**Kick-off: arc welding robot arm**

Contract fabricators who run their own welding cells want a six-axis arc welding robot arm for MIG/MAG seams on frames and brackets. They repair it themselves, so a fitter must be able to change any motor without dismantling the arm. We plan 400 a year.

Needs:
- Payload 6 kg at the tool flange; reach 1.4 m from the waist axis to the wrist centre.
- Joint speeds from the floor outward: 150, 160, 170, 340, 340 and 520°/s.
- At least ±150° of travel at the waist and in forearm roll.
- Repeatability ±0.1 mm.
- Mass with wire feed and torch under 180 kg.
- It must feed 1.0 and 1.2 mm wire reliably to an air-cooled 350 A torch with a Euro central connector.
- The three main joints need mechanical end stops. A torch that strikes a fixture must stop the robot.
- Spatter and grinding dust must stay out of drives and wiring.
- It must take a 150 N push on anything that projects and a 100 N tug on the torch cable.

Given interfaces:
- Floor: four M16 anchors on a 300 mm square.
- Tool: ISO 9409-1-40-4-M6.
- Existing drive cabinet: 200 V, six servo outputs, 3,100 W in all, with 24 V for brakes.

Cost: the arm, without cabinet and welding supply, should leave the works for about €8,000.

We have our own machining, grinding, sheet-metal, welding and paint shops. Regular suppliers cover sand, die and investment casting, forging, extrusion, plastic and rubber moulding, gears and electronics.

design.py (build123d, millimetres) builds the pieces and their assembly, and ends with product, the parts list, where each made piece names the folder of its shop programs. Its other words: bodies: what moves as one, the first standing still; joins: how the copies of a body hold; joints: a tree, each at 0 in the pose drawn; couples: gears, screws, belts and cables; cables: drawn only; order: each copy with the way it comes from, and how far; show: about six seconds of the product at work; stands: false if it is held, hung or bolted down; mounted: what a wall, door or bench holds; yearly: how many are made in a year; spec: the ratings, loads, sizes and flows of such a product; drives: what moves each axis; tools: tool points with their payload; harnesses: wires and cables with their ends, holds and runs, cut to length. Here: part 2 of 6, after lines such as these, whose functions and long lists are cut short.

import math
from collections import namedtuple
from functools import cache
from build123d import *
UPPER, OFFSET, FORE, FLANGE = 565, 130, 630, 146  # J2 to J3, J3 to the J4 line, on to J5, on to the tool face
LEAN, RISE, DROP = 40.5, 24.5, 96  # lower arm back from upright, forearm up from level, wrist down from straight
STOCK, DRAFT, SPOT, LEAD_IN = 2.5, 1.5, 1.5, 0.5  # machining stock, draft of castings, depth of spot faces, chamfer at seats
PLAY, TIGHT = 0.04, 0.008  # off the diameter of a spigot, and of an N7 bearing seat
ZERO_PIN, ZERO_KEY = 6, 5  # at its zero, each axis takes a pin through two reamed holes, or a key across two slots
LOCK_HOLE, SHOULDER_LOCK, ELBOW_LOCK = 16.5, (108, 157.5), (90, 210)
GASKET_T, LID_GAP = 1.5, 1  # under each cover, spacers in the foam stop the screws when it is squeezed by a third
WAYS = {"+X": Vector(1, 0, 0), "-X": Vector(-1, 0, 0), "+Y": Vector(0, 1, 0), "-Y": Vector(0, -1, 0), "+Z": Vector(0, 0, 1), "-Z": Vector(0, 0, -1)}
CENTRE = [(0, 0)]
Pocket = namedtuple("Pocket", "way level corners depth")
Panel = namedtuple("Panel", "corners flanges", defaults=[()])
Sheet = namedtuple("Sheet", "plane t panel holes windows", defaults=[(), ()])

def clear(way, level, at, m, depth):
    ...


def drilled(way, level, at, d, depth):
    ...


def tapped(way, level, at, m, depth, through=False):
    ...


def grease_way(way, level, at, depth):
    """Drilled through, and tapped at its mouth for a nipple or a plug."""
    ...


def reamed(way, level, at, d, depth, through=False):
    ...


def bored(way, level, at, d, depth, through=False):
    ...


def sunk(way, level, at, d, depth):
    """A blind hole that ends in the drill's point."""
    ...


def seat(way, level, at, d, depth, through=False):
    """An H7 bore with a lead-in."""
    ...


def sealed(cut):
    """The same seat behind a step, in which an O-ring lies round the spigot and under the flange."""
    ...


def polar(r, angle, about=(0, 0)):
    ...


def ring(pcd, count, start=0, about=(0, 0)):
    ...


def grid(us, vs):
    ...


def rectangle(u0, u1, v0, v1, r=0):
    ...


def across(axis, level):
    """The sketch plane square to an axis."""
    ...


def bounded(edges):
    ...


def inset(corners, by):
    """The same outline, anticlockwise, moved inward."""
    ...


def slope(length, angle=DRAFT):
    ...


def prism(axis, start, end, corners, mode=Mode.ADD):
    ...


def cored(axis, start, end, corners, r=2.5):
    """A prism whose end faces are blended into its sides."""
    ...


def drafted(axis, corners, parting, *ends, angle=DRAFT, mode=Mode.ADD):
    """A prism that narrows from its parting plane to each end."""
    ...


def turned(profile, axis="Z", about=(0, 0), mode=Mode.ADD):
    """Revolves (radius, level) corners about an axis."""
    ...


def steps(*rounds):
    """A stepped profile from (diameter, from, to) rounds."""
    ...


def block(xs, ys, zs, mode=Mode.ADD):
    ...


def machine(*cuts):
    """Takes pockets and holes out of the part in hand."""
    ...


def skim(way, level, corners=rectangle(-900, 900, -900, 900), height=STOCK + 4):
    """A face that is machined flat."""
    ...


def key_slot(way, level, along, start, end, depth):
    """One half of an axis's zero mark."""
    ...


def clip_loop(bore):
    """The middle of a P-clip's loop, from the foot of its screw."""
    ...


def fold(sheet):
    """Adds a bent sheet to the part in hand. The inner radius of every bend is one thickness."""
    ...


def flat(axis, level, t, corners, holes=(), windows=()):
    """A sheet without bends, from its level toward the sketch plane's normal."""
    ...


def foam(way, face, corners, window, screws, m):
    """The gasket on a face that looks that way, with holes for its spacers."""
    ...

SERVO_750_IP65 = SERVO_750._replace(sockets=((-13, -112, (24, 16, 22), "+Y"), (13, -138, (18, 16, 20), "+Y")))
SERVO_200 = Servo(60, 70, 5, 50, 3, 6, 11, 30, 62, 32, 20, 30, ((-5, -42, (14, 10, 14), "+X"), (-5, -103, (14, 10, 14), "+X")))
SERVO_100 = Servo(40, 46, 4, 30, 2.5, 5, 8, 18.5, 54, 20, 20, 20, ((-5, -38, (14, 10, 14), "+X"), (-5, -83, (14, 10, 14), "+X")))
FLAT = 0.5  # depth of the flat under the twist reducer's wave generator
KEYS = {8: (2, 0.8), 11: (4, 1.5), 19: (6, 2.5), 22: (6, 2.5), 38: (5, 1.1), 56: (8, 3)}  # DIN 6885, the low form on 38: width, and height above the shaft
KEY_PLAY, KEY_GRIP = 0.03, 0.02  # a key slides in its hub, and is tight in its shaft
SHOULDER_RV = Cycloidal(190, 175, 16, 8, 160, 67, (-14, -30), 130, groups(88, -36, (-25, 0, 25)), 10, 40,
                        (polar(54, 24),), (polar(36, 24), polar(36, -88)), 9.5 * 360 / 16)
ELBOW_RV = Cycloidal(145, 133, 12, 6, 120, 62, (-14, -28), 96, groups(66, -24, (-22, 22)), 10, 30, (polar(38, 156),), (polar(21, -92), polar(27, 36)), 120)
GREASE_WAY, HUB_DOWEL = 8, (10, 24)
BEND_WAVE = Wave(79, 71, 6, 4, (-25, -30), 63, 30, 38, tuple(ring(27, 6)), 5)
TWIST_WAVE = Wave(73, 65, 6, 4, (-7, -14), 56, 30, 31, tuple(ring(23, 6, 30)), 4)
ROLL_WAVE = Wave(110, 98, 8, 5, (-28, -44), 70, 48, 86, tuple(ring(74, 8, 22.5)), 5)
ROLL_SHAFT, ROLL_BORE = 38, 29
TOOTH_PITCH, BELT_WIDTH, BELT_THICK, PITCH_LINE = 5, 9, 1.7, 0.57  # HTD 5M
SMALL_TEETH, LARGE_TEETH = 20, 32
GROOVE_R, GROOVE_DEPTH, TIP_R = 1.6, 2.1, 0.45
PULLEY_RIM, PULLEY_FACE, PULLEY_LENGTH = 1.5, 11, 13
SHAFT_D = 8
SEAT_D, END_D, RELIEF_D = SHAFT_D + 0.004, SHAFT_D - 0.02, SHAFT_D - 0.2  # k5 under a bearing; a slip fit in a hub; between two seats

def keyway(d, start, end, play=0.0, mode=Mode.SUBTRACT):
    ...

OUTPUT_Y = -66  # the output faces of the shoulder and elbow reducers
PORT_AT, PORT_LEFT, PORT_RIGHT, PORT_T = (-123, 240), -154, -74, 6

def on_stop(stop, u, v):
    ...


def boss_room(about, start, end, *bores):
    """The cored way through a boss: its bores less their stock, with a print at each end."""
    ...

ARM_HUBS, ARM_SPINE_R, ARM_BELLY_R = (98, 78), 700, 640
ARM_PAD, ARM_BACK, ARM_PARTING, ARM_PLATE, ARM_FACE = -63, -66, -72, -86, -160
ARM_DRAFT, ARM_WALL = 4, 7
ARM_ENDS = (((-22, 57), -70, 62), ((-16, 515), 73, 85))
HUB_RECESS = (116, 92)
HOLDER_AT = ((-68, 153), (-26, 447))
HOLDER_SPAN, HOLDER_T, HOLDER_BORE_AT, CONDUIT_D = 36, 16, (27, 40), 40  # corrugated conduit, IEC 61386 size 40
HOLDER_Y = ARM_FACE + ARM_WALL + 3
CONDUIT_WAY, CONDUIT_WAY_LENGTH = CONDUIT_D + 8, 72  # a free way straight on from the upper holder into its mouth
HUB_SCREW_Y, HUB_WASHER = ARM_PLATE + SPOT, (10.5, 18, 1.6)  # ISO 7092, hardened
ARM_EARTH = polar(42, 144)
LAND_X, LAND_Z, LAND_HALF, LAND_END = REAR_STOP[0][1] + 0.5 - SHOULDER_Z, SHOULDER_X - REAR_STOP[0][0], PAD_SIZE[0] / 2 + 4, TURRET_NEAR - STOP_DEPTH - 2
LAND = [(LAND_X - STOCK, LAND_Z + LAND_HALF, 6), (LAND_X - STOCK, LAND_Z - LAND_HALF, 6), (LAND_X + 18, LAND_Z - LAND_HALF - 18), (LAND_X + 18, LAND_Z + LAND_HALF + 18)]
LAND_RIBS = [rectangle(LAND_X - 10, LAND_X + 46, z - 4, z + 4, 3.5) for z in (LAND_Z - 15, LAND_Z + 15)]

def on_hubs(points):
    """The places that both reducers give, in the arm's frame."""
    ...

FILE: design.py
# The pilot centres each hub; a diamond pin clocks it.
HUB_SCREWS, HUB_DOWELS, HUB_PLUGS = on_hubs(lambda r: r.out_holes), on_hubs(lambda r: r.dowels), on_hubs(lambda r: r.ways)
ELBOW_STOPS, ELBOW_PAD, ARM_LUG_Y = (((31, 417), -86), ((-87, 472), 9)), (40, 22, 24), -41
ARM_LUG_HALF, ARM_LUG_FACE = ELBOW_PAD[0] / 2 + 4, STOCK - ELBOW_PAD[2]
ARM_LUG_HEEL = -34  # the feeder's terminal swings past it
ARM_LUG = [(*on_stop(ELBOW_STOPS[k], side * ARM_LUG_HALF, v), 3)
           for k, side, v in ((1, 1, ARM_LUG_FACE), (1, -1, ARM_LUG_FACE), (1, -1, ARM_LUG_HEEL), (0, 1, ARM_LUG_FACE), (0, -1, ARM_LUG_FACE))]
ELBOW_PAD_BED = rectangle(-ARM_LUG_HALF - 15, ARM_LUG_HALF + 15, -ELBOW_PAD[2], 0, 9)
ARM_CUTS = [
    *[bored("+Y", ARM_PAD + STOCK, [hub], 2 * r, STOCK) for hub, r in zip(((0, 0), (0, UPPER)), ARM_HUBS)],
    seat("+Y", ARM_PAD, CENTRE, SHOULDER_RV.out, ARM_PAD - OUTPUT_Y),
    seat("+Y", ARM_PAD, [(0, UPPER)], ELBOW_RV.out, ARM_PAD - OUTPUT_Y),
    skim("+Y", ARM_LUG_Y, rectangle(-125, 50, 380, 490), STOCK),
    Pocket("+Y", ARM_BACK, rectangle(LAND_X - 24, LAND_X, LAND_Z - LAND_HALF - 16, LAND_Z + LAND_HALF + 16, 9), ARM_BACK - LAND_END + 1),
    *[Pocket("+Y", ARM_LUG_Y, [(*on_stop(stop, u, v), r) for u, v, r in ELBOW_PAD_BED], ELBOW_PAD[1] + 1) for stop in ELBOW_STOPS],
    sunk("+Y", OUTPUT_Y, HUB_SCREWS, 15, 4.5),  # they keep the squeezed liquid gasket out of the threads
    clear("+Y", OUTPUT_Y, HUB_SCREWS, 10, OUTPUT_Y - ARM_PLATE),
    reamed("+Y", OUTPUT_Y, HUB_DOWELS, HUB_DOWEL[0], HUB_DOWEL[1] / 2 + 0.5),
    tapped("+Y", OUTPUT_Y, HUB_PLUGS, 6, OUTPUT_Y - ARM_PLATE, True),  # two grease inlets for each reducer, of which the lower is used
    reamed("+Y", ARM_PAD, on_hubs(lambda r: [polar(r.pcd / 2, r.zero)]), ZERO_PIN, ARM_PAD - ARM_PLATE, True),
    drilled("-Y", ARM_FACE, [polar(*SHOULDER_LOCK), polar(*ELBOW_LOCK, (0, UPPER))], LOCK_HOLE, ARM_BACK - ARM_FACE + 1),
    bored("-Y", ARM_PLATE, [*HUB_SCREWS, ARM_EARTH], HUB_WASHER[1] + 2, SPOT),
    tapped("-Y", HUB_SCREW_Y, [ARM_EARTH], 6, 11),
    clear("-Y", ARM_FACE, list(HOLDER_AT), 8, HOLDER_Y - ARM_FACE),
    clear("-Y", ARM_FACE, [(x + HOLDER_SPAN, z) for x, z in HOLDER_AT], 4, HOLDER_Y - ARM_FACE),
]


def arm_outline(by):
    """Two hubs joined by a convex spine and a concave belly, moved inward by so much."""
    hubs, edges, touch = [Vector(0, 0), Vector(0, UPPER)], [], []
    for r, sign in ((ARM_SPINE_R, -1), (ARM_BELLY_R, 1)):
        a, b = (r + sign * hub_r for hub_r in ARM_HUBS)
        z = (a * a - b * b + UPPER ** 2) / (2 * UPPER)
        centre = Vector(math.sqrt(a * a - z * z), z)
        ends = [centre + (hub - centre).normalized() * (r + sign * by) for hub in hubs]
        edges.append((ends[0], centre - Vector(r + sign * by, 0), ends[1]))
        touch.append(ends)
    for k, way in ((0, -1), (1, 1)):
        edges.append((touch[0][k], hubs[k] + Vector(0, way * (ARM_HUBS[k] - by)), touch[1][k]))
    return bounded(edges)


@cache
def arm_body():
    height = ARM_PLATE - ARM_FACE
    with BuildPart() as body:
        loft([across("Y", y) * arm_outline(slope(y - ARM_PARTING, ARM_DRAFT)) for y in (ARM_FACE, ARM_PARTING, ARM_BACK)], ruled=True)
        fillet(body.faces().sort_by(Axis.Y)[0].edges(), 6)
        for ((x, z), angle, run), hub, d in zip(ARM_ENDS, ((0, 0), (0, UPPER)), HUB_RECESS):
            out = Vector(math.cos(math.radians(angle)), 0, math.sin(math.radians(angle)))
            with BuildSketch(Plane((x, ARM_FACE, z), x_dir=out, z_dir=out.cross(Vector(0, 1, 0)))):
                Polygon((-run / height, -1), (300, -1), (300, height), (run, height), align=None)
            extrude(amount=200, both=True, mode=Mode.SUBTRACT)
            r = d / 2 + slope(height, 3)
            trough = [(*polar(v, angle + 90, polar(u, angle, hub)), corner) for u, v, corner in rectangle(-r, 200, -r, r, r)]
            drafted("Y", trough, ARM_FACE - 1, ARM_PLATE, angle=3, mode=Mode.SUBTRACT)
        for hub, r in zip(((0, 0), (0, UPPER)), ARM_HUBS):
            turned([(0, ARM_BACK - 1), (r - 1.5, ARM_BACK - 1), (r - 1.5, ARM_BACK), (r - 4.5, ARM_BACK, 2.5), (r - 6, ARM_PAD + STOCK), (0, ARM_PAD + STOCK)], "Y", hub)
        drafted("Y", ARM_LUG, ARM_BACK - 1, ARM_LUG_Y + STOCK, angle=2)
        drafted("Y", LAND, ARM_PARTING, LAND_END, ARM_BACK)
    return body.part


@cache
def arm_room():
    """The passage for the conduit: wide between the hubs, narrow at its two mouths."""
    roof = ARM_FACE + ARM_WALL
    with BuildPart() as room:
        loft([across("Y", y) * arm_outline(ARM_WALL + 1 + slope(y - ARM_PARTING, ARM_DRAFT)) for y in (roof, ARM_BACK - ARM_WALL - 1)], ruled=True)
        prism("Y", ARM_FACE, ARM_BACK, [(-200, 45), (100, 135), (100, 450), (-200, 545)], Mode.INTERSECT)
        fillet(room.edges(), 6)
        for ((x, z), angle, _), width in zip(ARM_ENDS, (108, 78)):
            out = Vector(math.cos(math.radians(angle)), 0, math.sin(math.radians(angle)))
            with BuildSketch(Plane(Vector(x, (roof + 0.5 + ARM_PLATE) / 2, z) - out * 75, x_dir=out.cross(Vector(0, 1, 0)), z_dir=out)):
                RectangleRounded(width, ARM_PLATE - roof - 0.5, 5)
            extrude(amount=145)
        x, z = HOLDER_AT[1][0] + HOLDER_BORE_AT[0], HOLDER_AT[1][1]
        prism("Z", z, z + CONDUIT_WAY_LENGTH, rectangle(x - CONDUIT_WAY / 2, x + CONDUIT_WAY / 2, roof + 0.5, ARM_PLATE, 5))
        for x, z in HOLDER_AT:
            block((x - 14, x + HOLDER_SPAN + 18), (roof - 1, HOLDER_Y), (z - 13, z + 13), Mode.SUBTRACT)
        for rib in LAND_RIBS:
            prism("Y", ARM_FACE, ARM_BACK, rib, Mode.SUBTRACT)
    return room.part


def make_lower_arm():
    with BuildPart() as arm:
        add(arm_body())
        add(arm_room(), mode=Mode.SUBTRACT)
        machine(*ARM_CUTS)
    return arm.part


ELBOW_PAD_R = 2


def make_elbow_stop_pad():
    with BuildPart() as pad:
        with BuildSketch():
            RectangleRounded(*ELBOW_PAD[:2], ELBOW_PAD_R)
        extrude(amount=ELBOW_PAD[2])
    return pad.part


# A slit collar, which the small screw holds to the arm. The conduit slides through it, until the large screw draws the slit shut from outside.
HOLDER_R, HOLDER_SLIT = 25, 5
HOLDER_TOP, HOLDER_JAWS = HOLDER_BORE_AT[1] + HOLDER_R, (HOLDER_BORE_AT[1] - HOLDER_SLIT / 2, HOLDER_BORE_AT[1] + HOLDER_SLIT / 2)
HOLDER = [(-10, 0, 1), (HOLDER_SPAN + 8, 0, 1), (HOLDER_BORE_AT[0] + HOLDER_R, 22, 20), (HOLDER_BORE_AT[0] + HOLDER_R, HOLDER_TOP, HOLDER_R - 2), (-10, HOLDER_TOP, 4)]
HOLDER_BORE = seat("+Z", HOLDER_T / 2, [HOLDER_BORE_AT], CONDUIT_D + 0.5, HOLDER_T, True)
EARTH_LEAD_D = 4  # the arm's earth lead lies in a groove of the bore, where the conduit presses on it
HOLDER_GROOVE = drilled("+Z", HOLDER_T / 2, [polar((CONDUIT_D + EARTH_LEAD_D) / 2 - 0.4, 135, HOLDER_BORE_AT)], EARTH_LEAD_D + 0.2, HOLDER_T)
HOLDER_GAP = Pocket("+Z", HOLDER_T / 2, rectangle(-16, HOLDER_BORE_AT[0] - 12, *HOLDER_JAWS, 2.2), HOLDER_T)
HOLDER_HOLES = [clear("-Y", 0, CENTRE, 8, HOLDER_JAWS[0]), tapped("+Y", HOLDER_TOP, CENTRE, 8, HOLDER_TOP - HOLDER_JAWS[1], True), tapped("-Y", 0, [(HOLDER_SPAN, 0)], 4, 12)]


def make_conduit_holder():
    with BuildPart() as holder:
        prism("Z", -HOLDER_T / 2, HOLDER_T / 2, HOLDER)
        machine(HOLDER_GROOVE, HOLDER_BORE, HOLDER_GAP, *HOLDER_HOLES)
    return holder.part


# ---------------------------------------------------------------- elbow
ELBOW_NEAR, ELBOW_FAR, ELBOW_BOSS_R, ELBOW_WALL = -58, 54, 82, 10
ELBOW_BOTTOM, ELBOW_TOP, ELBOW_FRONT = 18, 190, 278
ELBOW_SEAT, ELBOW_MOTOR_Y = OUTPUT_Y - ELBOW_RV.flange[1], 18
ELBOW_BOX = [(40, ELBOW_BOTTOM), (246, ELBOW_BOTTOM, 4), (ELBOW_FRONT + 4, 54, 4), (ELBOW_FRONT + 4, ELBOW_TOP + 4, 4), (90, ELBOW_TOP + 4, 10), polar(ELBOW_BOSS_R - 1, 133), (0, 30)]
ELBOW_ROOM = [(84, 28, 8), (242, 28, 8), (266, 53, 8), (266, 179, 8), (89, 179, 8), (0, 93, 6), (52, 56, 40)]
# The far side is open but for a ledge in its rear upper corner. The elbow motor's two leads enter there, so that no cable holds the cover
LEDGE_X, LEDGE_Z, LEDGE_T, ELBOW_GLANDS = 146, 138, 12, [(121, 166), (94, 166)]
ELBOW_MOUTH = [*ELBOW_ROOM[:4], (LEDGE_X, 179, 6), (LEDGE_X, LEDGE_Z, 8), (47, LEDGE_Z, 6), *ELBOW_ROOM[5:]]
ELBOW_LID = [(70, 18.5, 3), (246, 18.5, 4), (277, 52, 4), (277, 189, 4), (LEDGE_X - 10, 189, 4), (LEDGE_X - 10, LEDGE_Z + 10, 6), (43, LEDGE_Z + 10, 4), (-22, 85, 4), (47, 48, 60)]
ELBOW_LID_T = 3
ELBOW_LID_Y = ELBOW_FAR + LID_GAP + ELBOW_LID_T
ELBOW_LID_SCREWS = [*grid((84, 161, 238), (23.5,)), (272, 76), *grid((272, 206, LEDGE_X - 5), (184,)), (LEDGE_X - 7, LEDGE_Z + 7), (48, LEDGE_Z + 5), (-9, 89), polar(71, 46)]
ELBOW_PORT_AT, ELBOW_PAD_Y = (157, 153), -60
ELBOW_PORT = rectangle(76, 230, 116, ELBOW_TOP, 32)
ELBOW_PORT_SCREWS = grid((98, 208), (127, 179))
ELBOW_PLUGS, ELBOW_STEP_X, ELBOW_SIDE = [(102, 95), (270, 95)], 95, ELBOW_NEAR - 1  # in front of the boss, the side stands a step proud
NECK_D, NECK_END, NECK_SPIGOT, NECK_FLOOR = 120, 329, 88, 291
NECK_SCREWS = [polar(50, sign * a) for a in (25, 60, 120, 155) for sign in (1, -1)]
ROLL_X = NECK_FLOOR - 5  # the fixed face of the roll reducer
ROLL_FIXED_SCREWS = list(ROLL_WAVE.out_holes)
ROLL_BELT_X, ROLL_CENTRES = 238, 61.8  # belt 255-5M
ROLL_MOTOR_X, ROLL_MOTOR_Z = ROLL_BELT_X + PULLEY_FACE - SERVO_200.reach, OFFSET - ROLL_CENTRES
MOUNT_Y, MOUNT_SCREWS = -46, [(150, ROLL_MOTOR_Z + 44), (200, ROLL_MOTOR_Z + 44)]
SADDLE_SCREWS = grid((112, 214), (-26, 2))
FEEDER_GLAND = (250, -14)
ELBOW_INSIDE, ROLL_CLIP_BORE = ELBOW_NEAR + ELBOW_WALL, 8.5
ELBOW_POST_AT, ELBOW_POST, ELBOW_EARTH = (64, OFFSET + clip_loop(ROLL_CLIP_BORE)[1]), 40, (112, 110)
ELBOW_CLIP_BORE, HARNESS_SCREWS = 13.5, grid((205,), (135, 157))  # a clip on a bracket grips the harness where it leaves the conduit
ELBOW_VENT = [polar(50, 135)]  # the grease's way out, beside the motor
ACCESS_D, BUNG_LENGTH = 10, 12
ELBOW_EAR, ELBOW_EAR_Y = polar(ELBOW_LOCK[0], ELBOW_LOCK[1] + LEAN - RISE), ELBOW_NEAR + 3  # takes the locking pin, and swings inside the stop pads


def rear_wall(z):
    """Where the sloping back of the elbow is at this height."""
    (x1, z1, _), (x0, z0) = ELBOW_BOX[4:6]
    return x0 + (z - z0) * (x1 - x0) / (z1 - z0)


# A straight key reaches each screw of the roll reducer through the back of the elbow
ACCESS_HOLES = [bored("-X", rear_wall(z + OFFSET) - 8, [(y, z + OFFSET)], ACCESS_D, 34, True) for y, z in ROLL_FIXED_SCREWS]
ELBOW_MOTOR_SEAT = sealed(seat("+Y", ELBOW_MOTOR_Y, CENTRE, SERVO_750_IP65.pilot, 20, True))
MOTOR_WELL, ELBOW_WINDOW = 124, Pocket("-Y", ELBOW_PAD_Y, rectangle(116, 196, 128, 176, 11), 14)
ELBOW_CUTS = [
    skim("+Y", ELBOW_FAR),
    bored("+Y", ELBOW_FAR, CENTRE, MOTOR_WELL, ELBOW_FAR - ELBOW_MOTOR_Y),
    *ELBOW_MOTOR_SEAT,
    tapped("+Y", ELBOW_MOTOR_Y, ring(SERVO_750_IP65.pcd, 4), 6, 14),
    grease_way("+Y", ELBOW_MOTOR_Y, ELBOW_VENT, 20),
    tapped("+Y", ELBOW_FAR, ELBOW_LID_SCREWS, 4, 8),
    tapped("+Y", ELBOW_FAR, ELBOW_GLANDS, 16, LEDGE_T, True),
    Pocket("+Y", MOUNT_Y + STOCK, rectangle(133, 229, ROLL_MOTOR_Z - 35, ROLL_MOTOR_Z + 58, 11), STOCK),
    bored("-Y", ELBOW_NEAR - 1, CENTRE, ELBOW_RV.od + 1, ELBOW_SEAT - ELBOW_NEAR + 1),
    *sealed(seat("-Y", ELBOW_SEAT, CENTRE, ELBOW_RV.body, ELBOW_MOTOR_Y - 20 - ELBOW_SEAT)),
    tapped("-Y", ELBOW_SEAT, ring(ELBOW_RV.pcd, ELBOW_RV.count, 15), ELBOW_RV.m, 14),
    reamed("-Y", ELBOW_SEAT, [polar(ELBOW_RV.pcd / 2, ELBOW_RV.zero)], ZERO_PIN, 10),
    sunk("-Y", ELBOW_EAR_Y, [ELBOW_EAR], LOCK_HOLE, 30),
    skim("-Y", ELBOW_PAD_Y, rectangle(60, 245, 100, 205), STOCK),
    ELBOW_WINDOW,
    tapped("-Y", ELBOW_PAD_Y, ELBOW_PORT_SCREWS[::2], 4, 12, True),
    tapped("-Y", ELBOW_PAD_Y, ELBOW_PORT_SCREWS[1::2], 4, 9),
    tapped("-Y", ELBOW_SIDE, ELBOW_PLUGS, 5, 6),
    tapped("+Y", MOUNT_Y, MOUNT_SCREWS, 4, 7),
    tapped("+Y", ELBOW_INSIDE, [ELBOW_POST_AT], 5, 6),
    tapped("+Y", ELBOW_INSIDE, [ELBOW_EARTH], 4, 6.5),
    tapped("+Y", ELBOW_INSIDE, HARNESS_SCREWS, 4, 7.5),
    *ACCESS_HOLES,
    skim("+X", ELBOW_FRONT, rectangle(-80, 80, 40, 210)),
    seat("+X", ELBOW_FRONT, [(0, OFFSET)], NECK_SPIGOT, 15, True),
    tapped("+X", ELBOW_FRONT, [(y, z + OFFSET) for y, z in NECK_SCREWS], 6, 15, True),
    skim("+Z", ELBOW_TOP),
    tapped("+Z", ELBOW_TOP, SADDLE_SCREWS, 6, 14, True),
    tapped("+Z", ELBOW_TOP, [FEEDER_GLAND], 16, 14, True),
]


@cache
def elbow_body():
    far = ELBOW_FAR + STOCK
    with BuildPart() as body:
        drafted("Y", ELBOW_BOX, far, ELBOW_SIDE, angle=1.1)
        prism("Z", 0, ELBOW_TOP + 7, [(-ELBOW_BOSS_R, ELBOW_SIDE - 1), (ELBOW_STEP_X + 1, ELBOW_SIDE - 1), (ELBOW_STEP_X - 1, ELBOW_NEAR), (-ELBOW_BOSS_R, ELBOW_NEAR)], Mode.SUBTRACT)
        with BuildSketch(across("X", 0)):
            Polygon((ELBOW_NEAR - 2, ELBOW_TOP - 19), (ELBOW_NEAR + 24, ELBOW_TOP + 7), (ELBOW_NEAR - 2, ELBOW_TOP + 7), align=None)
        extrude(amount=ELBOW_FRONT + 10, dir=(1, 0, 0), mode=Mode.SUBTRACT)
        turned([(0, ELBOW_NEAR), (ELBOW_BOSS_R - 1.2, ELBOW_NEAR, 2), (ELBOW_BOSS_R + 1.2, far), (0, far)], "Y")
        turned([(0, ELBOW_EAR_Y), (14.5, ELBOW_EAR_Y), (17.4, far), (0, far)], "Y", ELBOW_EAR)
        drafted("Y", inset(ELBOW_PORT, -1), ELBOW_NEAR + 24, ELBOW_PAD_Y - STOCK)
    return body.part


@cache
def elbow_room():
    with BuildPart() as room:
        drafted("Y", ELBOW_ROOM, ELBOW_FAR + STOCK, ELBOW_INSIDE, angle=1.1)
        fillet(room.faces().sort_by(Axis.Y)[0].edges(), 3)
        prism("Y", ELBOW_NEAR, MOUNT_Y + STOCK, rectangle(139, 223, ROLL_MOTOR_Z - 31, ROLL_MOTOR_Z + 54, 10), Mode.SUBTRACT)
        prism("Y", ELBOW_FAR - LEDGE_T, ELBOW_FAR + STOCK, rectangle(0, LEDGE_X, LEDGE_Z, ELBOW_TOP + 10, 8), Mode.SUBTRACT)
    return room.part


@cache
def elbow_boss_room():
    levels = (ELBOW_NEAR, ELBOW_SEAT - STOCK, ELBOW_MOTOR_Y - 20 - STOCK, ELBOW_MOTOR_Y + STOCK, ELBOW_FAR + STOCK)
    return boss_room((0, 0), levels[0], levels[-1], *zip((ELBOW_RV.od + 1, ELBOW_RV.body, SERVO_750_IP65.pilot, MOTOR_WELL), levels, levels[1:]))


def make_elbow_housing():
    with BuildPart() as housing:
        add(elbow_body())
        add([elbow_room(), elbow_boss_room()], mode=Mode.SUBTRACT)
        machine(*ELBOW_CUTS)
    return housing.part


ELBOW_COVER = flat("Y", ELBOW_LID_Y, ELBOW_LID_T, ELBOW_LID, [clear("+Y", ELBOW_LID_Y, ELBOW_LID_SCREWS, 4, ELBOW_LID_T)])
ELBOW_GASKET = foam("+Y", ELBOW_FAR, ELBOW_LID, inset(ELBOW_MOUTH, 2), ELBOW_LID_SCREWS, 4)


def make_elbow_cover():
    with BuildPart() as cover:
        fold(ELBOW_COVER)
    return cover.part


def make_elbow_gasket():
    with BuildPart() as gasket:
        fold(ELBOW_GASKET)
    return gasket.part


ELBOW_PORT_HOLES = [clear("-Y", ELBOW_PAD_Y - PORT_T, ELBOW_PORT_SCREWS, 4, PORT_T), tapped("-Y", ELBOW_PAD_Y - PORT_T, [ELBOW_PORT_AT], 36, PORT_T, True)]


def make_elbow_port_plate():
    with BuildPart() as plate:
        prism("Y", ELBOW_PAD_Y - PORT_T, ELBOW_PAD_Y, ELBOW_PORT)
        machine(*ELBOW_PORT_HOLES)
    return plate.part


NECK_REAR = ELBOW_FRONT - 4
NECK_OUTSIDE = [(NECK_SPIGOT / 2 - 0.6, NECK_REAR), *steps((NECK_SPIGOT - PLAY, NECK_REAR + 0.6, ELBOW_FRONT), (NECK_D, ELBOW_FRONT, NECK_END))]
NECK_INSIDE = [*steps((ROLL_WAVE.od + 2, NECK_END, NECK_FLOOR)), (ROLL_WAVE.out / 2 + LEAD_IN, NECK_FLOOR),
               *steps((ROLL_WAVE.out, NECK_FLOOR - LEAD_IN, ROLL_X), (ROLL_SHAFT + 8, ROLL_X, NECK_REAR))]
NECK_HOLES = [clear("+X", NECK_FLOOR, NECK_SCREWS, 6, NECK_FLOOR - ELBOW_FRONT), clear("-X", NECK_REAR, ROLL_FIXED_SCREWS, 5, ROLL_X - NECK_REAR),
              sunk("-Y", -NECK_D / 2, [(293, 2), (322, 3), (322, -8)], 4, 1.5)]  # three blind marks
NECK_ZERO = key_slot("+Y", NECK_D / 2, "u", NECK_END - 12, NECK_END + 5, 2)


def make_roll_neck():
    with BuildPart() as neck:
        turned(NECK_OUTSIDE + NECK_INSIDE, "X")
        machine(*NECK_HOLES, NECK_ZERO)
    return neck.part


def slot(way, level, centre, along, width, depth):
    """A slot for tensioning a belt, 4 longer than it is wide."""
    du, dv = (width / 2 + 2, width / 2) if along == "u" else (width / 2, width / 2 + 2)
    return Pocket(way, level, rectangle(centre[0] - du, centre[0] + du, centre[1] - dv, centre[1] + dv, width / 2), depth)


PLATE_T = 4
SMALL_MOTOR_SCREWS = ring(SERVO_100.pcd, 4, 45)
MOUNT_HALF = SERVO_200.side / 2 + 1
MOUNT_FACE, MOUNT_Z = ROLL_MOTOR_X + PLATE_T, (ROLL_MOTOR_Z - MOUNT_HALF, ROLL_MOTOR_Z + MOUNT_HALF)
MOUNT_BEND = [(MOUNT_FACE - 2 * PLATE_T, MOUNT_Y, z) for z in MOUNT_Z]
ROLL_MOUNT = Sheet(Plane((0, MOUNT_Y, 0), x_dir=(-1, 0, 0), z_dir=(0, 1, 0)), PLATE_T,
                   Panel([*MOUNT_BEND, (209, MOUNT_Y, MOUNT_Z[1], 2), (209, MOUNT_Y, MOUNT_Z[1] + 23, 6), (141, MOUNT_Y, MOUNT_Z[1] + 23, 6), (141, MOUNT_Y, MOUNT_Z[0], 6)],
                         [(MOUNT_BEND[1], MOUNT_BEND[0], 90, Panel([(MOUNT_FACE, MOUNT_Y + 2 * PLATE_T, MOUNT_Z[0]), (MOUNT_FACE, MOUNT_Y + 2 * PLATE_T, MOUNT_Z[1]),
                                                                    (MOUNT_FACE, MOUNT_HALF, MOUNT_Z[1], 3), (MOUNT_FACE, MOUNT_HALF, MOUNT_Z[0], 3)]))]),
                   [drilled("+X", MOUNT_FACE, [(0, ROLL_MOTOR_Z)], SERVO_200.pilot + 0.2, PLATE_T),
                    tapped("+X", MOUNT_FACE, ring(SERVO_200.pcd, 4, 45, (0, ROLL_MOTOR_Z)), SERVO_200.m, PLATE_T, True)],
                   [slot("+Y", MOUNT_Y + PLATE_T, p, "v", 4.5, PLATE_T) for p in MOUNT_SCREWS])


def make_roll_motor_mount():
    with BuildPart() as mount:
        fold(ROLL_MOUNT)
    return mount.part


_, ELBOW_CLIP_ASIDE, ELBOW_CLIP_ABOVE = clip_loop(ELBOW_CLIP_BORE)
HARNESS_FACE, HARNESS_Z, HARNESS_TOE, HARNESS_TOP = ELBOW_PORT_AT[0] + ELBOW_CLIP_ABOVE, (128, 164), 212, ELBOW_INSIDE + 26
ELBOW_CLIP_AT = (HARNESS_TOP - 7, ELBOW_PORT_AT[1] + ELBOW_CLIP_ASIDE)


def harness_angle():
    (low, high), bend = HARNESS_Z, 2 * PLATE_T
    a, b = ((HARNESS_FACE + bend, ELBOW_INSIDE, z) for z in HARNESS_Z)
    leg = Panel([(HARNESS_FACE, ELBOW_INSIDE + bend, low), (HARNESS_FACE, ELBOW_INSIDE + bend, high), (HARNESS_FACE, HARNESS_TOP, high, 3), (HARNESS_FACE, HARNESS_TOP, low, 3)])
    return Panel([a, b, (HARNESS_TOE, ELBOW_INSIDE, high, 3), (HARNESS_TOE, ELBOW_INSIDE, low, 3)], [(a, b, 90, leg)])


HARNESS_BRACKET = Sheet(Plane((0, ELBOW_INSIDE, 0), x_dir=(-1, 0, 0), z_dir=(0, 1, 0)), PLATE_T, harness_angle(),
                        [clear("+Y", ELBOW_INSIDE + PLATE_T, HARNESS_SCREWS, 4, PLATE_T), tapped("-X", HARNESS_FACE, [ELBOW_CLIP_AT], 5, PLATE_T, True)])


def make_harness_bracket():
    with BuildPart() as bracket:
        fold(HARNESS_BRACKET)
    return bracket.part


# ---------------------------------------------------------------- pulleys
def pulley_r(teeth):
    return teeth * TOOTH_PITCH / math.tau - PITCH_LINE


def groove_centres(teeth):
    """The middle of the bottom of the groove on +x, and of the tip radius on its +y side."""
    deep, rim = pulley_r(teeth) - GROOVE_DEPTH + GROOVE_R, pulley_r(teeth) - TIP_R
    x = (rim ** 2 - (GROOVE_R + TIP_R) ** 2 + deep ** 2) / (2 * deep)
    return Vector(deep, 0), Vector(x, math.sqrt(rim ** 2 - x ** 2))


def pulley_teeth(teeth):
    """Round-bottomed grooves that run into the rim with a radius, one of them on +x."""
    bottom, tip = groove_centres(teeth)
    inward, outward = (bottom - tip).normalized(), tip.normalized()
    flank = [tip + way.normalized() * TIP_R for way in (inward, inward + outward, outward)]
    other, beyond = [Vector(p.X, -p.Y) for p in flank], Vector(1, 0)
    with BuildSketch(across("Z", PULLEY_RIM)) as grooves:
        with PolarLocations(0, teeth):
            add(bounded([other[::-1], (other[0], bottom - Vector(GROOVE_R, 0), flank[0]), flank, (flank[2], flank[2] + beyond),
                         (flank[2] + beyond, other[2] + beyond), (other[2] + beyond, other[2])]))
    extrude(grooves.sketch, PULLEY_FACE, mode=Mode.SUBTRACT)


def pulley_profile(teeth, hub):
    r = pulley_r(teeth)
    return steps((2 * r + 4, 0, PULLEY_RIM), (2 * r, PULLEY_RIM, PULLEY_RIM + PULLEY_FACE), *hub)


def small_pulley_profile(bore):
    return pulley_profile(SMALL_TEETH, [(bore + 3, PULLEY_RIM + PULLEY_FACE, PULLEY_LENGTH)])


SMALL_PULLEY_SCREW = tapped("+X", pulley_r(SMALL_TEETH), [(0, 7)], 3, pulley_r(SMALL_TEETH) - 3, True)
LARGE_HUB = 9
LARGE_PULLEY = [*steps((56, -LARGE_HUB, PULLEY_RIM)), *pulley_profile(LARGE_TEETH, [])[2:]]
LARGE_PULLEY_SCREW = tapped("+X", 28, [(0, -4)], 4, 10, True)


def small_pulley(bore):
    """It is set flush with the end of its shaft. A key drives it, and the set screw bears on the key."""
    with BuildPart() as pulley:
        turned([(0, 0), *small_pulley_profile(bore), (0, PULLEY_LENGTH)])
        pulley_teeth(SMALL_TEETH)
        machine(seat("+Z", PULLEY_LENGTH, CENTRE, bore, PULLEY_LENGTH, True), SMALL_PULLEY_SCREW)
        keyway(bore, 0, PULLEY_LENGTH, KEY_PLAY)
    return pulley.part


def make_pulley():
    return small_pulley(SHAFT_D)


def make_roll_motor_pulley():
    return small_pulley(SERVO_200.shaft)


def make_roll_pulley():
    top = PULLEY_RIM + PULLEY_FACE
    with BuildPart() as pulley:
        turned([(0, -LARGE_HUB), *LARGE_PULLEY, (0, top)])
        pulley_teeth(LARGE_TEETH)
        machine(seat("+Z", top, CENTRE, ROLL_SHAFT, top + LARGE_HUB, True), LARGE_PULLEY_SCREW)
        keyway(ROLL_SHAFT, -LARGE_HUB, top, KEY_PLAY)
    return pulley.part


# ---------------------------------------------------------------- forearm
FORE_REAR, FORE_HEEL, FORE_R, FORE_SIDE = NECK_END + 1, 410, 52, 54
FORE_FLOOR, FORK_HALF, FORK_X, RECESS_R = 47, 40, 488, 43
BEND_MOTOR_X, TWIST_MOTOR_X = FORE - 175, FORE - 225  # belts 450-5M and 550-5M
MOTOR_SLOTS = [(11, -36.5), (11, 36.5)]
LID_SCREWS = [polar(48, a, (x, 0)) for x, angles in ((FORE_HEEL, (122, 238)), (FORE, (-58, 58))) for a in angles] + [((FORE_HEEL + FORE) / 2, z) for z in (-48, 48)]
TRUNNION_D, TRUNNION_PILOT, TRUNNION_SCREWS = 62, 44, ring(52, 4)
SLEEVE_D, SLEEVE_BORE = 27, 23
FORE_WALL_X = FORE_REAR + 14
FORE_EARTH, BEND_ZERO = (FORE_HEEL, 37), 37
ROLL_OUT_SCREWS = ring(ROLL_WAVE.pcd, ROLL_WAVE.count, 22.5)


def stadium(r):
    return rectangle(FORE_HEEL - r, FORE + r, -r, r, r)


def fore_side(way, motor_x, pilot, screws):
    sign = sum(WAYS[way])
    return [
        skim(way, sign * FORE_SIDE, rectangle(FORE_HEEL - FORE_R - 4, FORE + 90, -FORE_R - 4, FORE_R + 4, FORE_R + 4), 8),
        Pocket(way, sign * FORE_SIDE, stadium(RECESS_R), FORE_SIDE - FORE_FLOOR),
        seat(way, sign * FORE_FLOOR, [(FORE, 0)], pilot, FORE_FLOOR - FORK_HALF, True),
        tapped(way, sign * FORE_FLOOR, [(FORE + x, z) for x, z in screws], 4, FORE_FLOOR - FORK_HALF, True),
        tapped(way, sign * FORE_FLOOR, [(motor_x + x, z) for x, z in MOTOR_SLOTS], 4, 11, True),
        tapped(way, sign * FORE_SIDE, LID_SCREWS, 3, 8),
    ]


FORK = Pocket("+Z", FORE_R + 1, rectangle(FORK_X, FORE + 100, -FORK_HALF, FORK_HALF, 11), 2 * FORE_R + 2)

FORE_CUTS = [
    skim("-X", FORE_REAR),
    seat("-X", FORE_REAR, CENTRE, ROLL_WAVE.body, 6),
    seat("-X", FORE_REAR + 6, CENTRE, SLEEVE_D + 1, FORE_WALL_X - FORE_REAR - 6, True),
    tapped("-X", FORE_REAR, ROLL_OUT_SCREWS, 5, 11),
    *fore_side("-Y", BEND_MOTOR_X, BEND_WAVE.body, ring(BEND_WAVE.pcd, BEND_WAVE.count)),
    *fore_side("+Y", TWIST_MOTOR_X, TRUNNION_PILOT, TRUNNION_SCREWS),
    key_slot("+Y", NECK_D / 2, "u", FORE_REAR - 5, FORE_REAR + 12, 2),
    reamed("+Y", FORE_FLOOR, [(FORE + BEND_ZERO, 0)], ZERO_PIN, FORE_FLOOR - FORK_HALF, True),
    tapped("-Y", -FORE_FLOOR, [FORE_EARTH], 4, 11, True),
    FORK,
]


@cache
def forearm_body():
    with BuildPart() as body:
        with BuildSketch(across("X", FORE_HEEL - FORE_R)):
            Polygon(*[(y * (FORE_SIDE + STOCK - 1.5 * abs(z) / 60 + 1.5), z) for y, z in ((1, -60), (1, 0), (1, 60), (-1, 60), (-1, 0), (-1, -60))], align=None)
        extrude(amount=FORE - FORE_HEEL + 2 * FORE_R, dir=(1, 0, 0))
        prism("Y", -70, 70, stadium(FORE_R), Mode.INTERSECT)
        turned([(0, FORE_REAR - STOCK - 1), (NECK_D / 2, FORE_REAR - STOCK - 1), (NECK_D / 2, FORE_REAR + 26, 150), (FORE_R - 4, FORE_HEEL + 12), (0, FORE_HEEL + 12)], "X")
    return body.part


@cache
def forearm_room():
    """The motor bay, open to both sides, and the room for the cables in the neck."""
    front = FORK_X - 8
    with BuildPart() as room:
        prism("Y", -FORE_SIDE - 25, FORE_SIDE + 25, [(372, -14, 8), (384, -32, 6), (front, -32, 5), (front, 32, 5), (384, 32, 6), (372, 14, 8)])
        add(cored("Y", -36, 36, rectangle(392, front, -44, 44, 8)))
        turned([(0, FORE_WALL_X), (42, FORE_WALL_X, 6), (46, 372, 20), (36, 402), (0, 402)], "X")
    return room.part


def make_forearm():
    with BuildPart() as forearm:
        add(forearm_body())
        add(forearm_room(), mode=Mode.SUBTRACT)
        machine(*FORE_CUTS)
    return forearm.part


LID_FLANGE, LID_HEIGHT, LID_WALL, LID_CROWN_R, LID_STOCK = 4, 15, 3.5, 44.5, 1.5
LID_ROOF = LID_HEIGHT - 3  # milled from the flange's face, so that the pulleys are sure of their room
LID_CUTS = [skim("-Z", 0), Pocket("-Z", LID_ROOF - LID_STOCK, stadium(30), LID_STOCK), clear("-Z", 0, LID_SCREWS, 3, LID_FLANGE)]


@cache
def lid_body():
    with BuildPart() as body:
        drafted("Z", stadium(LID_CROWN_R), LID_FLANGE - 1, LID_HEIGHT, angle=4)
        fillet(body.faces().sort_by(Axis.Z)[-1].edges(), 3)
        drafted("Z", stadium(FORE_R), -LID_STOCK, LID_FLANGE, angle=3)
    return body.part


@cache
def lid_room():
    with BuildPart() as room:
        drafted("Z", stadium(LID_CROWN_R - LID_WALL), -LID_STOCK, LID_ROOF - LID_STOCK, angle=4)
        fillet(room.faces().sort_by(Axis.Z)[-1].edges(), 2)
    return room.part


def make_forearm_cover():
    with BuildPart() as cover:
        add(lid_body())
        add(lid_room(), mode=Mode.SUBTRACT)
        machine(*LID_CUTS)
    return cover.part


GASKET = foam("+Z", 0, stadium(FORE_R), stadium(RECESS_R), LID_SCREWS, 3)
MOTOR_PLATE = flat("Z", 0, PLATE_T, [(-23, -23, 3), (0, -42, 3), (23, -42, 3), (23, 42, 3), (0, 42, 3), (-23, 23, 3)],
                   [drilled("+Z", PLATE_T, CENTRE, SERVO_100.pilot + 0.2, PLATE_T), tapped("+Z", PLATE_T, SMALL_MOTOR_SCREWS, 4, PLATE_T, True)],
                   [slot("+Z", PLATE_T, p, "u", 4.5, PLATE_T) for p in MOTOR_SLOTS])


def make_cover_gasket():
    with BuildPart() as gasket:
        fold(GASKET)
    return gasket.part


def make_motor_plate():
    with BuildPart() as plate:
        fold(MOTOR_PLATE)
    return plate.part


SLEEVE_END, SLEEVE_TIP = ROLL_BELT_X - 10, FORE_WALL_X + 22
SLEEVE_OUTSIDE = [*steps((SLEEVE_D, SLEEVE_END, FORE_REAR + 4.2), (SLEEVE_D + 5, FORE_REAR + 4.2, FORE_REAR + 6), (SLEEVE_D + 1.09, FORE_REAR + 6, FORE_WALL_X - 0.6)),
                  *steps((SLEEVE_D, FORE_WALL_X, SLEEVE_TIP))]
SLEEVE_INSIDE = [*steps((SLEEVE_BORE, SLEEVE_TIP, SLEEVE_END + 1)), (SLEEVE_BORE / 2 + 1, SLEEVE_END)]
SLEEVE_TONGUE = Pocket("+Z", SLEEVE_D / 2, rectangle(FORE_WALL_X + 4, SLEEVE_TIP + 15, -25, 25), SLEEVE_D - 5)  # the wrist's cables are tied to what is left


def make_cable_sleeve():  # its collar is shut in behind the roll reducer
    with BuildPart() as sleeve:
        turned(SLEEVE_OUTSIDE + SLEEVE_INSIDE, "X")
        machine(SLEEVE_TONGUE)
    return sleeve.part


# ---------------------------------------------------------------- wrist
WRIST_R, WRIST_HALF, WRIST_END_R, WRIST_END = 44, FORK_HALF - 0.5, 48, -113
BEND_OUT_Y, BEND_WALL = -FORE_FLOOR - BEND_WAVE.flange[0], 6
SUPPORT = (30, 42, 7)  # 6806
SUPPORT_Y = 32
SMALL_BEARING, BEARING_FLANGE = (8, 19, 6), (22, 1.5)  # F698
MITRE_M, MITRE_TEETH, MITRE_FACE, MITRE_BACK = 1, 20, 4.5, 22.5
NOSE = MITRE_BACK + BEARING_FLANGE[1]  # where trunnion and bevel sleeve end, from the wrist centre
CARTRIDGE_D, CARTRIDGE_SEAT, CARTRIDGE_END, CARTRIDGE_SCREWS = 26, -66, -72, ring(35, 3)
TWIST_OUT_Z = -112
TWIST_SEAT = TWIST_OUT_Z - TWIST_WAVE.flange[1]
CAP_T, CAP_SCREWS = 8, [polar(42.5, a) for a in (0, 45, 135, 180, 225, 315)]
FLANGE_D, SEAL = 56, (56, 68, 6)
# An inlet and an outlet for the grease of the mitre gears, and another pair for the room behind the twist reducer
MITRE_WAY_Y, TWIST_WAY_Z, TWIST_ROOM = 8, -76, 48
WRIST_WAYS = [grease_way("-X", -WRIST_R, [(MITRE_WAY_Y, 0)], WRIST_R - SUPPORT[1] / 2 + 3), grease_way("+Z", WRIST_R, [(0, MITRE_WAY_Y)], WRIST_R - SUPPORT[1] / 2 + 3),
              grease_way("-X", -WRIST_R, [(0, TWIST_WAY_Z)], WRIST_R - TWIST_ROOM / 2 + 1), grease_way("+Y", WRIST_HALF, [(0, TWIST_WAY_Z)], WRIST_HALF - TWIST_ROOM / 2 + 1)]
WRIST_CUTS = [
    skim("-Y", -WRIST_HALF), skim("+Y", WRIST_HALF), skim("-Z", WRIST_END),
    *[Pocket(way, side * WRIST_HALF, rectangle(-65, 65, -97, -85), 1) for way, side in (("-Y", -1), ("+Y", 1))],
    bored("-Y", -WRIST_HALF, CENTRE, BEND_WAVE.body + 3, WRIST_HALF + BEND_OUT_Y - 2),
    seat("-Y", BEND_OUT_Y - 2, CENTRE, BEND_WAVE.out, 2),
    clear("-Y", BEND_OUT_Y, BEND_WAVE.out_holes, 5, BEND_WALL),
    seat("+Y", WRIST_HALF, CENTRE, SUPPORT[1] - TIGHT, WRIST_HALF - SUPPORT_Y),
    bored("+Y", SUPPORT_Y, CENTRE, SUPPORT[1] - 3, SUPPORT_Y - BEND_OUT_Y - BEND_WALL),
    reamed("+Y", WRIST_HALF, [(0, -BEND_ZERO)], ZERO_PIN, 8),
    bored("-Z", WRIST_END, CENTRE, TWIST_WAVE.od + 1, TWIST_SEAT - WRIST_END),
    seat("-Z", TWIST_SEAT, CENTRE, TWIST_WAVE.body, 18),
    bored("-Z", TWIST_SEAT + 18, CENTRE, TWIST_ROOM, CARTRIDGE_SEAT - TWIST_SEAT - 18),
    seat("-Z", CARTRIDGE_SEAT, CENTRE, CARTRIDGE_D, 14),
    bored("-Z", CARTRIDGE_SEAT + 14, CENTRE, CARTRIDGE_D - 1, -CARTRIDGE_SEAT - 14 - 12),
    tapped("-Z", CARTRIDGE_SEAT, CARTRIDGE_SCREWS, 4, 9),
    tapped("-Z", TWIST_SEAT, ring(TWIST_WAVE.pcd, TWIST_WAVE.count), 4, 11),
    tapped("-Z", WRIST_END, CAP_SCREWS, 4, 10),
]


@cache
def wrist_body():
    half, end = WRIST_HALF + STOCK, WRIST_END - STOCK - 1
    with BuildPart() as body:
        drafted("Y", [(-WRIST_R, -110), (WRIST_R, -110), (WRIST_R, WRIST_R, WRIST_R - 0.1), (-WRIST_R, WRIST_R, WRIST_R - 0.1)], 0, -half, half)
        turned([(0, 60), (70, 60), (70, -66), (WRIST_END_R - 1, -101), (0, -101)], mode=Mode.INTERSECT)
        turned([(0, -84), (WRIST_R - 4, -84), (WRIST_END_R, -99, 6), (WRIST_END_R, end), (0, end)])
        block((-60, 60), (-half, half), (end - 2, 60), Mode.INTERSECT)
    return body.part


def make_wrist_body():
    with BuildPart() as wrist:
        add(wrist_body())
        machine(*WRIST_CUTS, *WRIST_WAYS)
    return wrist.part


def cartridge_bore(start, end):
    """A through bore for two flanged bearings."""
    r, way = (SMALL_BEARING[1] - TIGHT) / 2, math.copysign(0.3, end - start)
    return [(r + 0.3, start), (r, start + way), (r, end - way), (r + 0.3, end)]


TRUNNION_END = FORE_FLOOR + 4
TRUNNION_SHOULDER = SUPPORT_Y + SUPPORT[2] + 0.4  # the bend reducer locates the wrist, so the support bearing floats on its seat
TRUNNION_OUTSIDE = [(SUPPORT[0] / 2 - 0.6, NOSE), *steps((SUPPORT[0] - 0.02, NOSE + 0.6, TRUNNION_SHOULDER), (SUPPORT[0] + 3, TRUNNION_SHOULDER, FORK_HALF + 0.5)),
                    (TRUNNION_PILOT / 2 - 0.6, FORK_HALF + 0.5), *steps((TRUNNION_PILOT - PLAY, FORK_HALF + 1.1, FORE_FLOOR), (TRUNNION_D, FORE_FLOOR, TRUNNION_END))]
TRUNNION_HOLES = clear("+Y", TRUNNION_END, TRUNNION_SCREWS, 4, 4)
CARTRIDGE_OUTSIDE = [(CARTRIDGE_D / 2 - 1.4, -NOSE), *steps((CARTRIDGE_D - 2, -NOSE - 0.4, CARTRIDGE_SEAT + 12.5)),
                     *steps((CARTRIDGE_D - PLAY, CARTRIDGE_SEAT + 11.5, CARTRIDGE_SEAT), (44, CARTRIDGE_SEAT, CARTRIDGE_END))]
CARTRIDGE_HOLES = clear("-Z", CARTRIDGE_END, CARTRIDGE_SCREWS, 4, CARTRIDGE_SEAT - CARTRIDGE_END)


def make_trunnion():
    with BuildPart() as trunnion:
        turned(TRUNNION_OUTSIDE + cartridge_bore(TRUNNION_END, NOSE), "Y")
        machine(TRUNNION_HOLES)
    return trunnion.part


def make_bevel_sleeve():
    with BuildPart() as sleeve:
        turned(CARTRIDGE_OUTSIDE + cartridge_bore(CARTRIDGE_END, -NOSE))
        machine(CARTRIDGE_HOLES)
    return sleeve.part


# Both shafts run along z from the wrist centre outward. Each bearing has a seat of its own width, and keys drive the gears and the pulley.
PULLEY_Y, SHAFT_START, MITRE_SCREW_Z = TRUNNION_END + BEARING_FLANGE[1], 10, 17.5
CROSS_END, COLLAR_Z = PULLEY_Y + PULLEY_LENGTH, -CARTRIDGE_END + BEARING_FLANGE[1]
# A screw and a washer in the twist shaft's end clamp the wave generator against the collar.
GENERATOR_HUB, GENERATOR_WASHER = 12, (4.3, 12, 1)  # ISO 7093, M4
GENERATOR_Z = -TWIST_OUT_Z - TWIST_WAVE.length
TWIST_END = GENERATOR_Z + GENERATOR_HUB - 0.5
TWIST_THREAD = tapped("+Z", TWIST_END, CENTRE, 4, 10)
GEAR_END = [(SHAFT_D / 2 - 0.5, SHAFT_START), *steps((END_D, SHAFT_START + 0.5, MITRE_BACK - 0.5))]
INNER_SEAT, CROSS_SEAT, TWIST_BEARING_SEAT = ((start, start + SMALL_BEARING[2]) for start in (MITRE_BACK, PULLEY_Y - SMALL_BEARING[2], COLLAR_Z - SMALL_BEARING[2]))
CROSS_SHOULDER, COLLAR_D = 10, 11
CROSS_SHAFT = [*GEAR_END, *steps((SEAT_D, MITRE_BACK, INNER_SEAT[1] + 0.1), (CROSS_SHOULDER, INNER_SEAT[1] + 0.1, CROSS_SEAT[0]), (SEAT_D, *CROSS_SEAT),
                                 (END_D, PULLEY_Y + 0.5, CROSS_END - 0.5)), (SHAFT_D / 2 - 0.5, CROSS_END)]
TWIST_SHAFT = [*GEAR_END, *steps((SEAT_D, *INNER_SEAT), (RELIEF_D, INNER_SEAT[1] + 1, TWIST_BEARING_SEAT[0] - 1), (SEAT_D, *TWIST_BEARING_SEAT), (COLLAR_D, COLLAR_Z, GENERATOR_Z),
                                 (END_D, GENERATOR_Z, TWIST_END - 0.5)), (SHAFT_D / 2 - 0.5, TWIST_END)]
KEY_LENGTH, MITRE_KEY_Z, PULLEY_KEY_Z = 8, MITRE_SCREW_Z - 1, CROSS_END - PULLEY_LENGTH / 2
GENERATOR_FLAT = Pocket("+X", SHAFT_D / 2, rectangle(-12, 12, GENERATOR_Z + 2, TWIST_END + 2), FLAT)


def keyseat(z):
    """For a square key with round ends."""
    width, height = KEYS[SHAFT_D]
    return Pocket("+X", SHAFT_D / 2, rectangle(-width / 2, width / 2, z - KEY_LENGTH / 2, z + KEY_LENGTH / 2, width / 2), width - height)


def make_cross_shaft():
    with BuildPart() as shaft:
        turned([(0, SHAFT_START), *CROSS_SHAFT, (0, CROSS_END)])
        machine(keyseat(MITRE_KEY_Z), keyseat(PULLEY_KEY_Z))
    return shaft.part


def make_twist_shaft():
    with BuildPart() as shaft:
        turned([(0, SHAFT_START), *TWIST_SHAFT, (0, TWIST_END)])
        machine(keyseat(MITRE_KEY_Z), GENERATOR_FLAT, TWIST_THREAD)
    return shaft.part


CAP_EDGE = math.sqrt(WRIST_END_R ** 2 - WRIST_HALF ** 2)
CAP = [((CAP_EDGE, -WRIST_HALF), (WRIST_END_R, 0), (CAP_EDGE, WRIST_HALF)), ((CAP_EDGE, WRIST_HALF), (-CAP_EDGE, WRIST_HALF)),
       ((-CAP_EDGE, WRIST_HALF), (-WRIST_END_R, 0), (-CAP_EDGE, -WRIST_HALF)), ((-CAP_EDGE, -WRIST_HALF), (CAP_EDGE, -WRIST_HALF))]
CAP_HOLES = [seat("+Z", WRIST_END, CENTRE, SEAL[1], SEAL[2]), bored("+Z", WRIST_END - SEAL[2], CENTRE, FLANGE_D + 3, CAP_T - SEAL[2], True),
             clear("+Z", WRIST_END, CAP_SCREWS, 4, CAP_T), key_slot("-Z", WRIST_END - CAP_T, "v", FLANGE_D / 2 - 2, WRIST_HALF + 4, 1)]


def make_seal_cap():
    with BuildPart() as cap:
        extrude(across("Z", WRIST_END) * bounded(CAP), -CAP_T)
        machine(*CAP_HOLES)
    return cap.part


# The hub is screwed to the reducer and runs in the lip seal; the flange covers the hub's screws, so that its pilot is whole.
HUB_END, HUB_WEB, HUB_PILOT = -126, 8, 32
HUB_OUTSIDE = [(FLANGE_D / 2 - 0.6, TWIST_OUT_Z + 2), *steps((FLANGE_D, TWIST_OUT_Z + 1.4, HUB_END + 1.5)), (FLANGE_D / 2 - 0.6, HUB_END)]
HUB_SEATS = [seat("+Z", TWIST_OUT_Z + 2, CENTRE, TWIST_WAVE.out, 2), seat("-Z", HUB_END, CENTRE, HUB_PILOT, TWIST_OUT_Z - HUB_WEB - HUB_END)]
FLANGE_SCREWS, FLANGE_PIN, FLANGE_WEB = [polar(20.5, a + s) for a in (90, 270) for s in (-13, 13)], [(-22, 0)], 9
HUB_HOLES = [clear("-Z", TWIST_OUT_Z - HUB_WEB, TWIST_WAVE.out_holes, 4, HUB_WEB), tapped("-Z", HUB_END, FLANGE_SCREWS, 4, 9), reamed("-Z", HUB_END, FLANGE_PIN, 4, 5.5)]
TOOL_SCREWS, TOOL_PIN, TOOL_PILOT, TOOL_SPIGOT = ring(40, 4, 45), [(20, 0)], 25, 50  # ISO 9409-1-40-4-M6: pilot H7, spigot h8
FLANGE_TOP = HUB_END + 1.8
FLANGE_OUTSIDE = [(HUB_PILOT / 2 - 0.4, FLANGE_TOP), *steps((HUB_PILOT - PLAY, FLANGE_TOP - 0.4, HUB_END), (FLANGE_D, HUB_END, 6.5 - FLANGE), (TOOL_SPIGOT - 0.02, 6.5 - FLANGE, 0.5 - FLANGE)),
                  (TOOL_SPIGOT / 2 - 0.5, -FLANGE)]
FLANGE_HOLES = [bored("-Z", -FLANGE, FLANGE_SCREWS, 7.5, FLANGE + HUB_END - FLANGE_WEB), clear("-Z", HUB_END - FLANGE_WEB, FLANGE_SCREWS, 4, FLANGE_WEB),
                seat("-Z", -FLANGE, CENTRE, TOOL_PILOT, 7), tapped("-Z", -FLANGE, TOOL_SCREWS, 6, 12), reamed("-Z", -FLANGE, TOOL_PIN, 6, 7),
                reamed("+Z", HUB_END, FLANGE_PIN, 4, 5.5), key_slot("+Y", FLANGE_D / 2, "v", HUB_END - 8, HUB_END + 4, 1.5)]


def make_flange_hub():
    with BuildPart() as hub:
        turned([(0, TWIST_OUT_Z + 2), *HUB_OUTSIDE, (0, HUB_END)])
        machine(*HUB_SEATS, *HUB_HOLES)
    return hub.part


def make_tool_flange():
    with BuildPart() as flange:
        turned([(0, FLANGE_TOP), *FLANGE_OUTSIDE, (0, -FLANGE)])
        machine(*FLANGE_HOLES)
    return flange.part


# ---------------------------------------------------------------- torch mount
ADAPTER_END, SENSOR_RING, SENSOR_END, STEM_END = -166, -184, -239, -258
SENSOR_SCREWS, SENSOR_PIN, SENSOR_SPIGOT = ring(52, 4), [(-19, 0)], ADAPTER_END - 4
ADAPTER_OUTSIDE = [(TOOL_PILOT / 2 - 0.6, 5 - FLANGE), *steps((TOOL_PILOT - PLAY, 4.4 - FLANGE, -FLANGE), (60, -FLANGE, ADAPTER_END), (TOOL_PILOT - PLAY, ADAPTER_END, SENSOR_SPIGOT + 0.6)),
                   (TOOL_PILOT / 2 - 0.6, SENSOR_SPIGOT)]
ADAPTER_HOLES = [bored("-Z", ADAPTER_END, TOOL_SCREWS, 11, 9), clear("-Z", ADAPTER_END + 9, TOOL_SCREWS, 6, 11),
                 tapped("-Z", ADAPTER_END, SENSOR_SCREWS, 4, 9), reamed("+Z", -FLANGE, TOOL_PIN, 6, 6), reamed("-Z", ADAPTER_END, SENSOR_PIN, 4, 5.5)]


def make_sensor_adapter():
    with BuildPart() as adapter:
        turned([(0, 5 - FLANGE), *ADAPTER_OUTSIDE, (0, SENSOR_SPIGOT)])
        machine(*ADAPTER_HOLES)
    return adapter.part


TORCH_X, TORCH_D, CLAMP_Z, CLAMP_HALF, CLAMP_X = 120, 34, (-318, -273), 27, 90
BRACKET_T, BRACKET_HALF, BRACKET_WEB = 21, 15, 9
STEM_D, STEM_FLAT = 20, 16
BRACKET = [(-18, STEM_END + 3), (-18, STEM_END - BRACKET_T), (42, STEM_END - BRACKET_T, 12), (CLAMP_X, CLAMP_Z[0] + 4, 6), (CLAMP_X + 4, CLAMP_Z[0]),
           (TORCH_X - 0.5, CLAMP_Z[0]), (TORCH_X - 0.5, CLAMP_Z[1]), (CLAMP_X - 10, CLAMP_Z[1], 12), (45, STEM_END - 1, 12), (22, STEM_END - 1, 7), (16, STEM_END + 3)]
CLAMP_SCREWS = grid((-22, 22), (CLAMP_Z[0] + 9, CLAMP_Z[1] - 9))
CLAMP_BORE = bored("+Z", CLAMP_Z[1], [(TORCH_X, 0)], TORCH_D, CLAMP_Z[1] - CLAMP_Z[0], True)
BRACKET_SIDES = [Pocket(way, sign * level, rectangle(x0, CLAMP_X, -340, -235), level - floor)
                 for way, sign in (("-Y", -1), ("+Y", 1)) for x0, level, floor in ((-40, CLAMP_HALF, BRACKET_HALF), (14, BRACKET_HALF, BRACKET_WEB))]
STEM_SLOT = Pocket("+Z", STEM_END + 3, rectangle(-STEM_FLAT / 2, STEM_FLAT / 2, -30, 30), 3)
TORCH_KEY_X, TORCH_KEY_Z = TORCH_X - TORCH_D / 2 - 6.5, sum(CLAMP_Z) / 2  # a dowel in the bed keys the torch
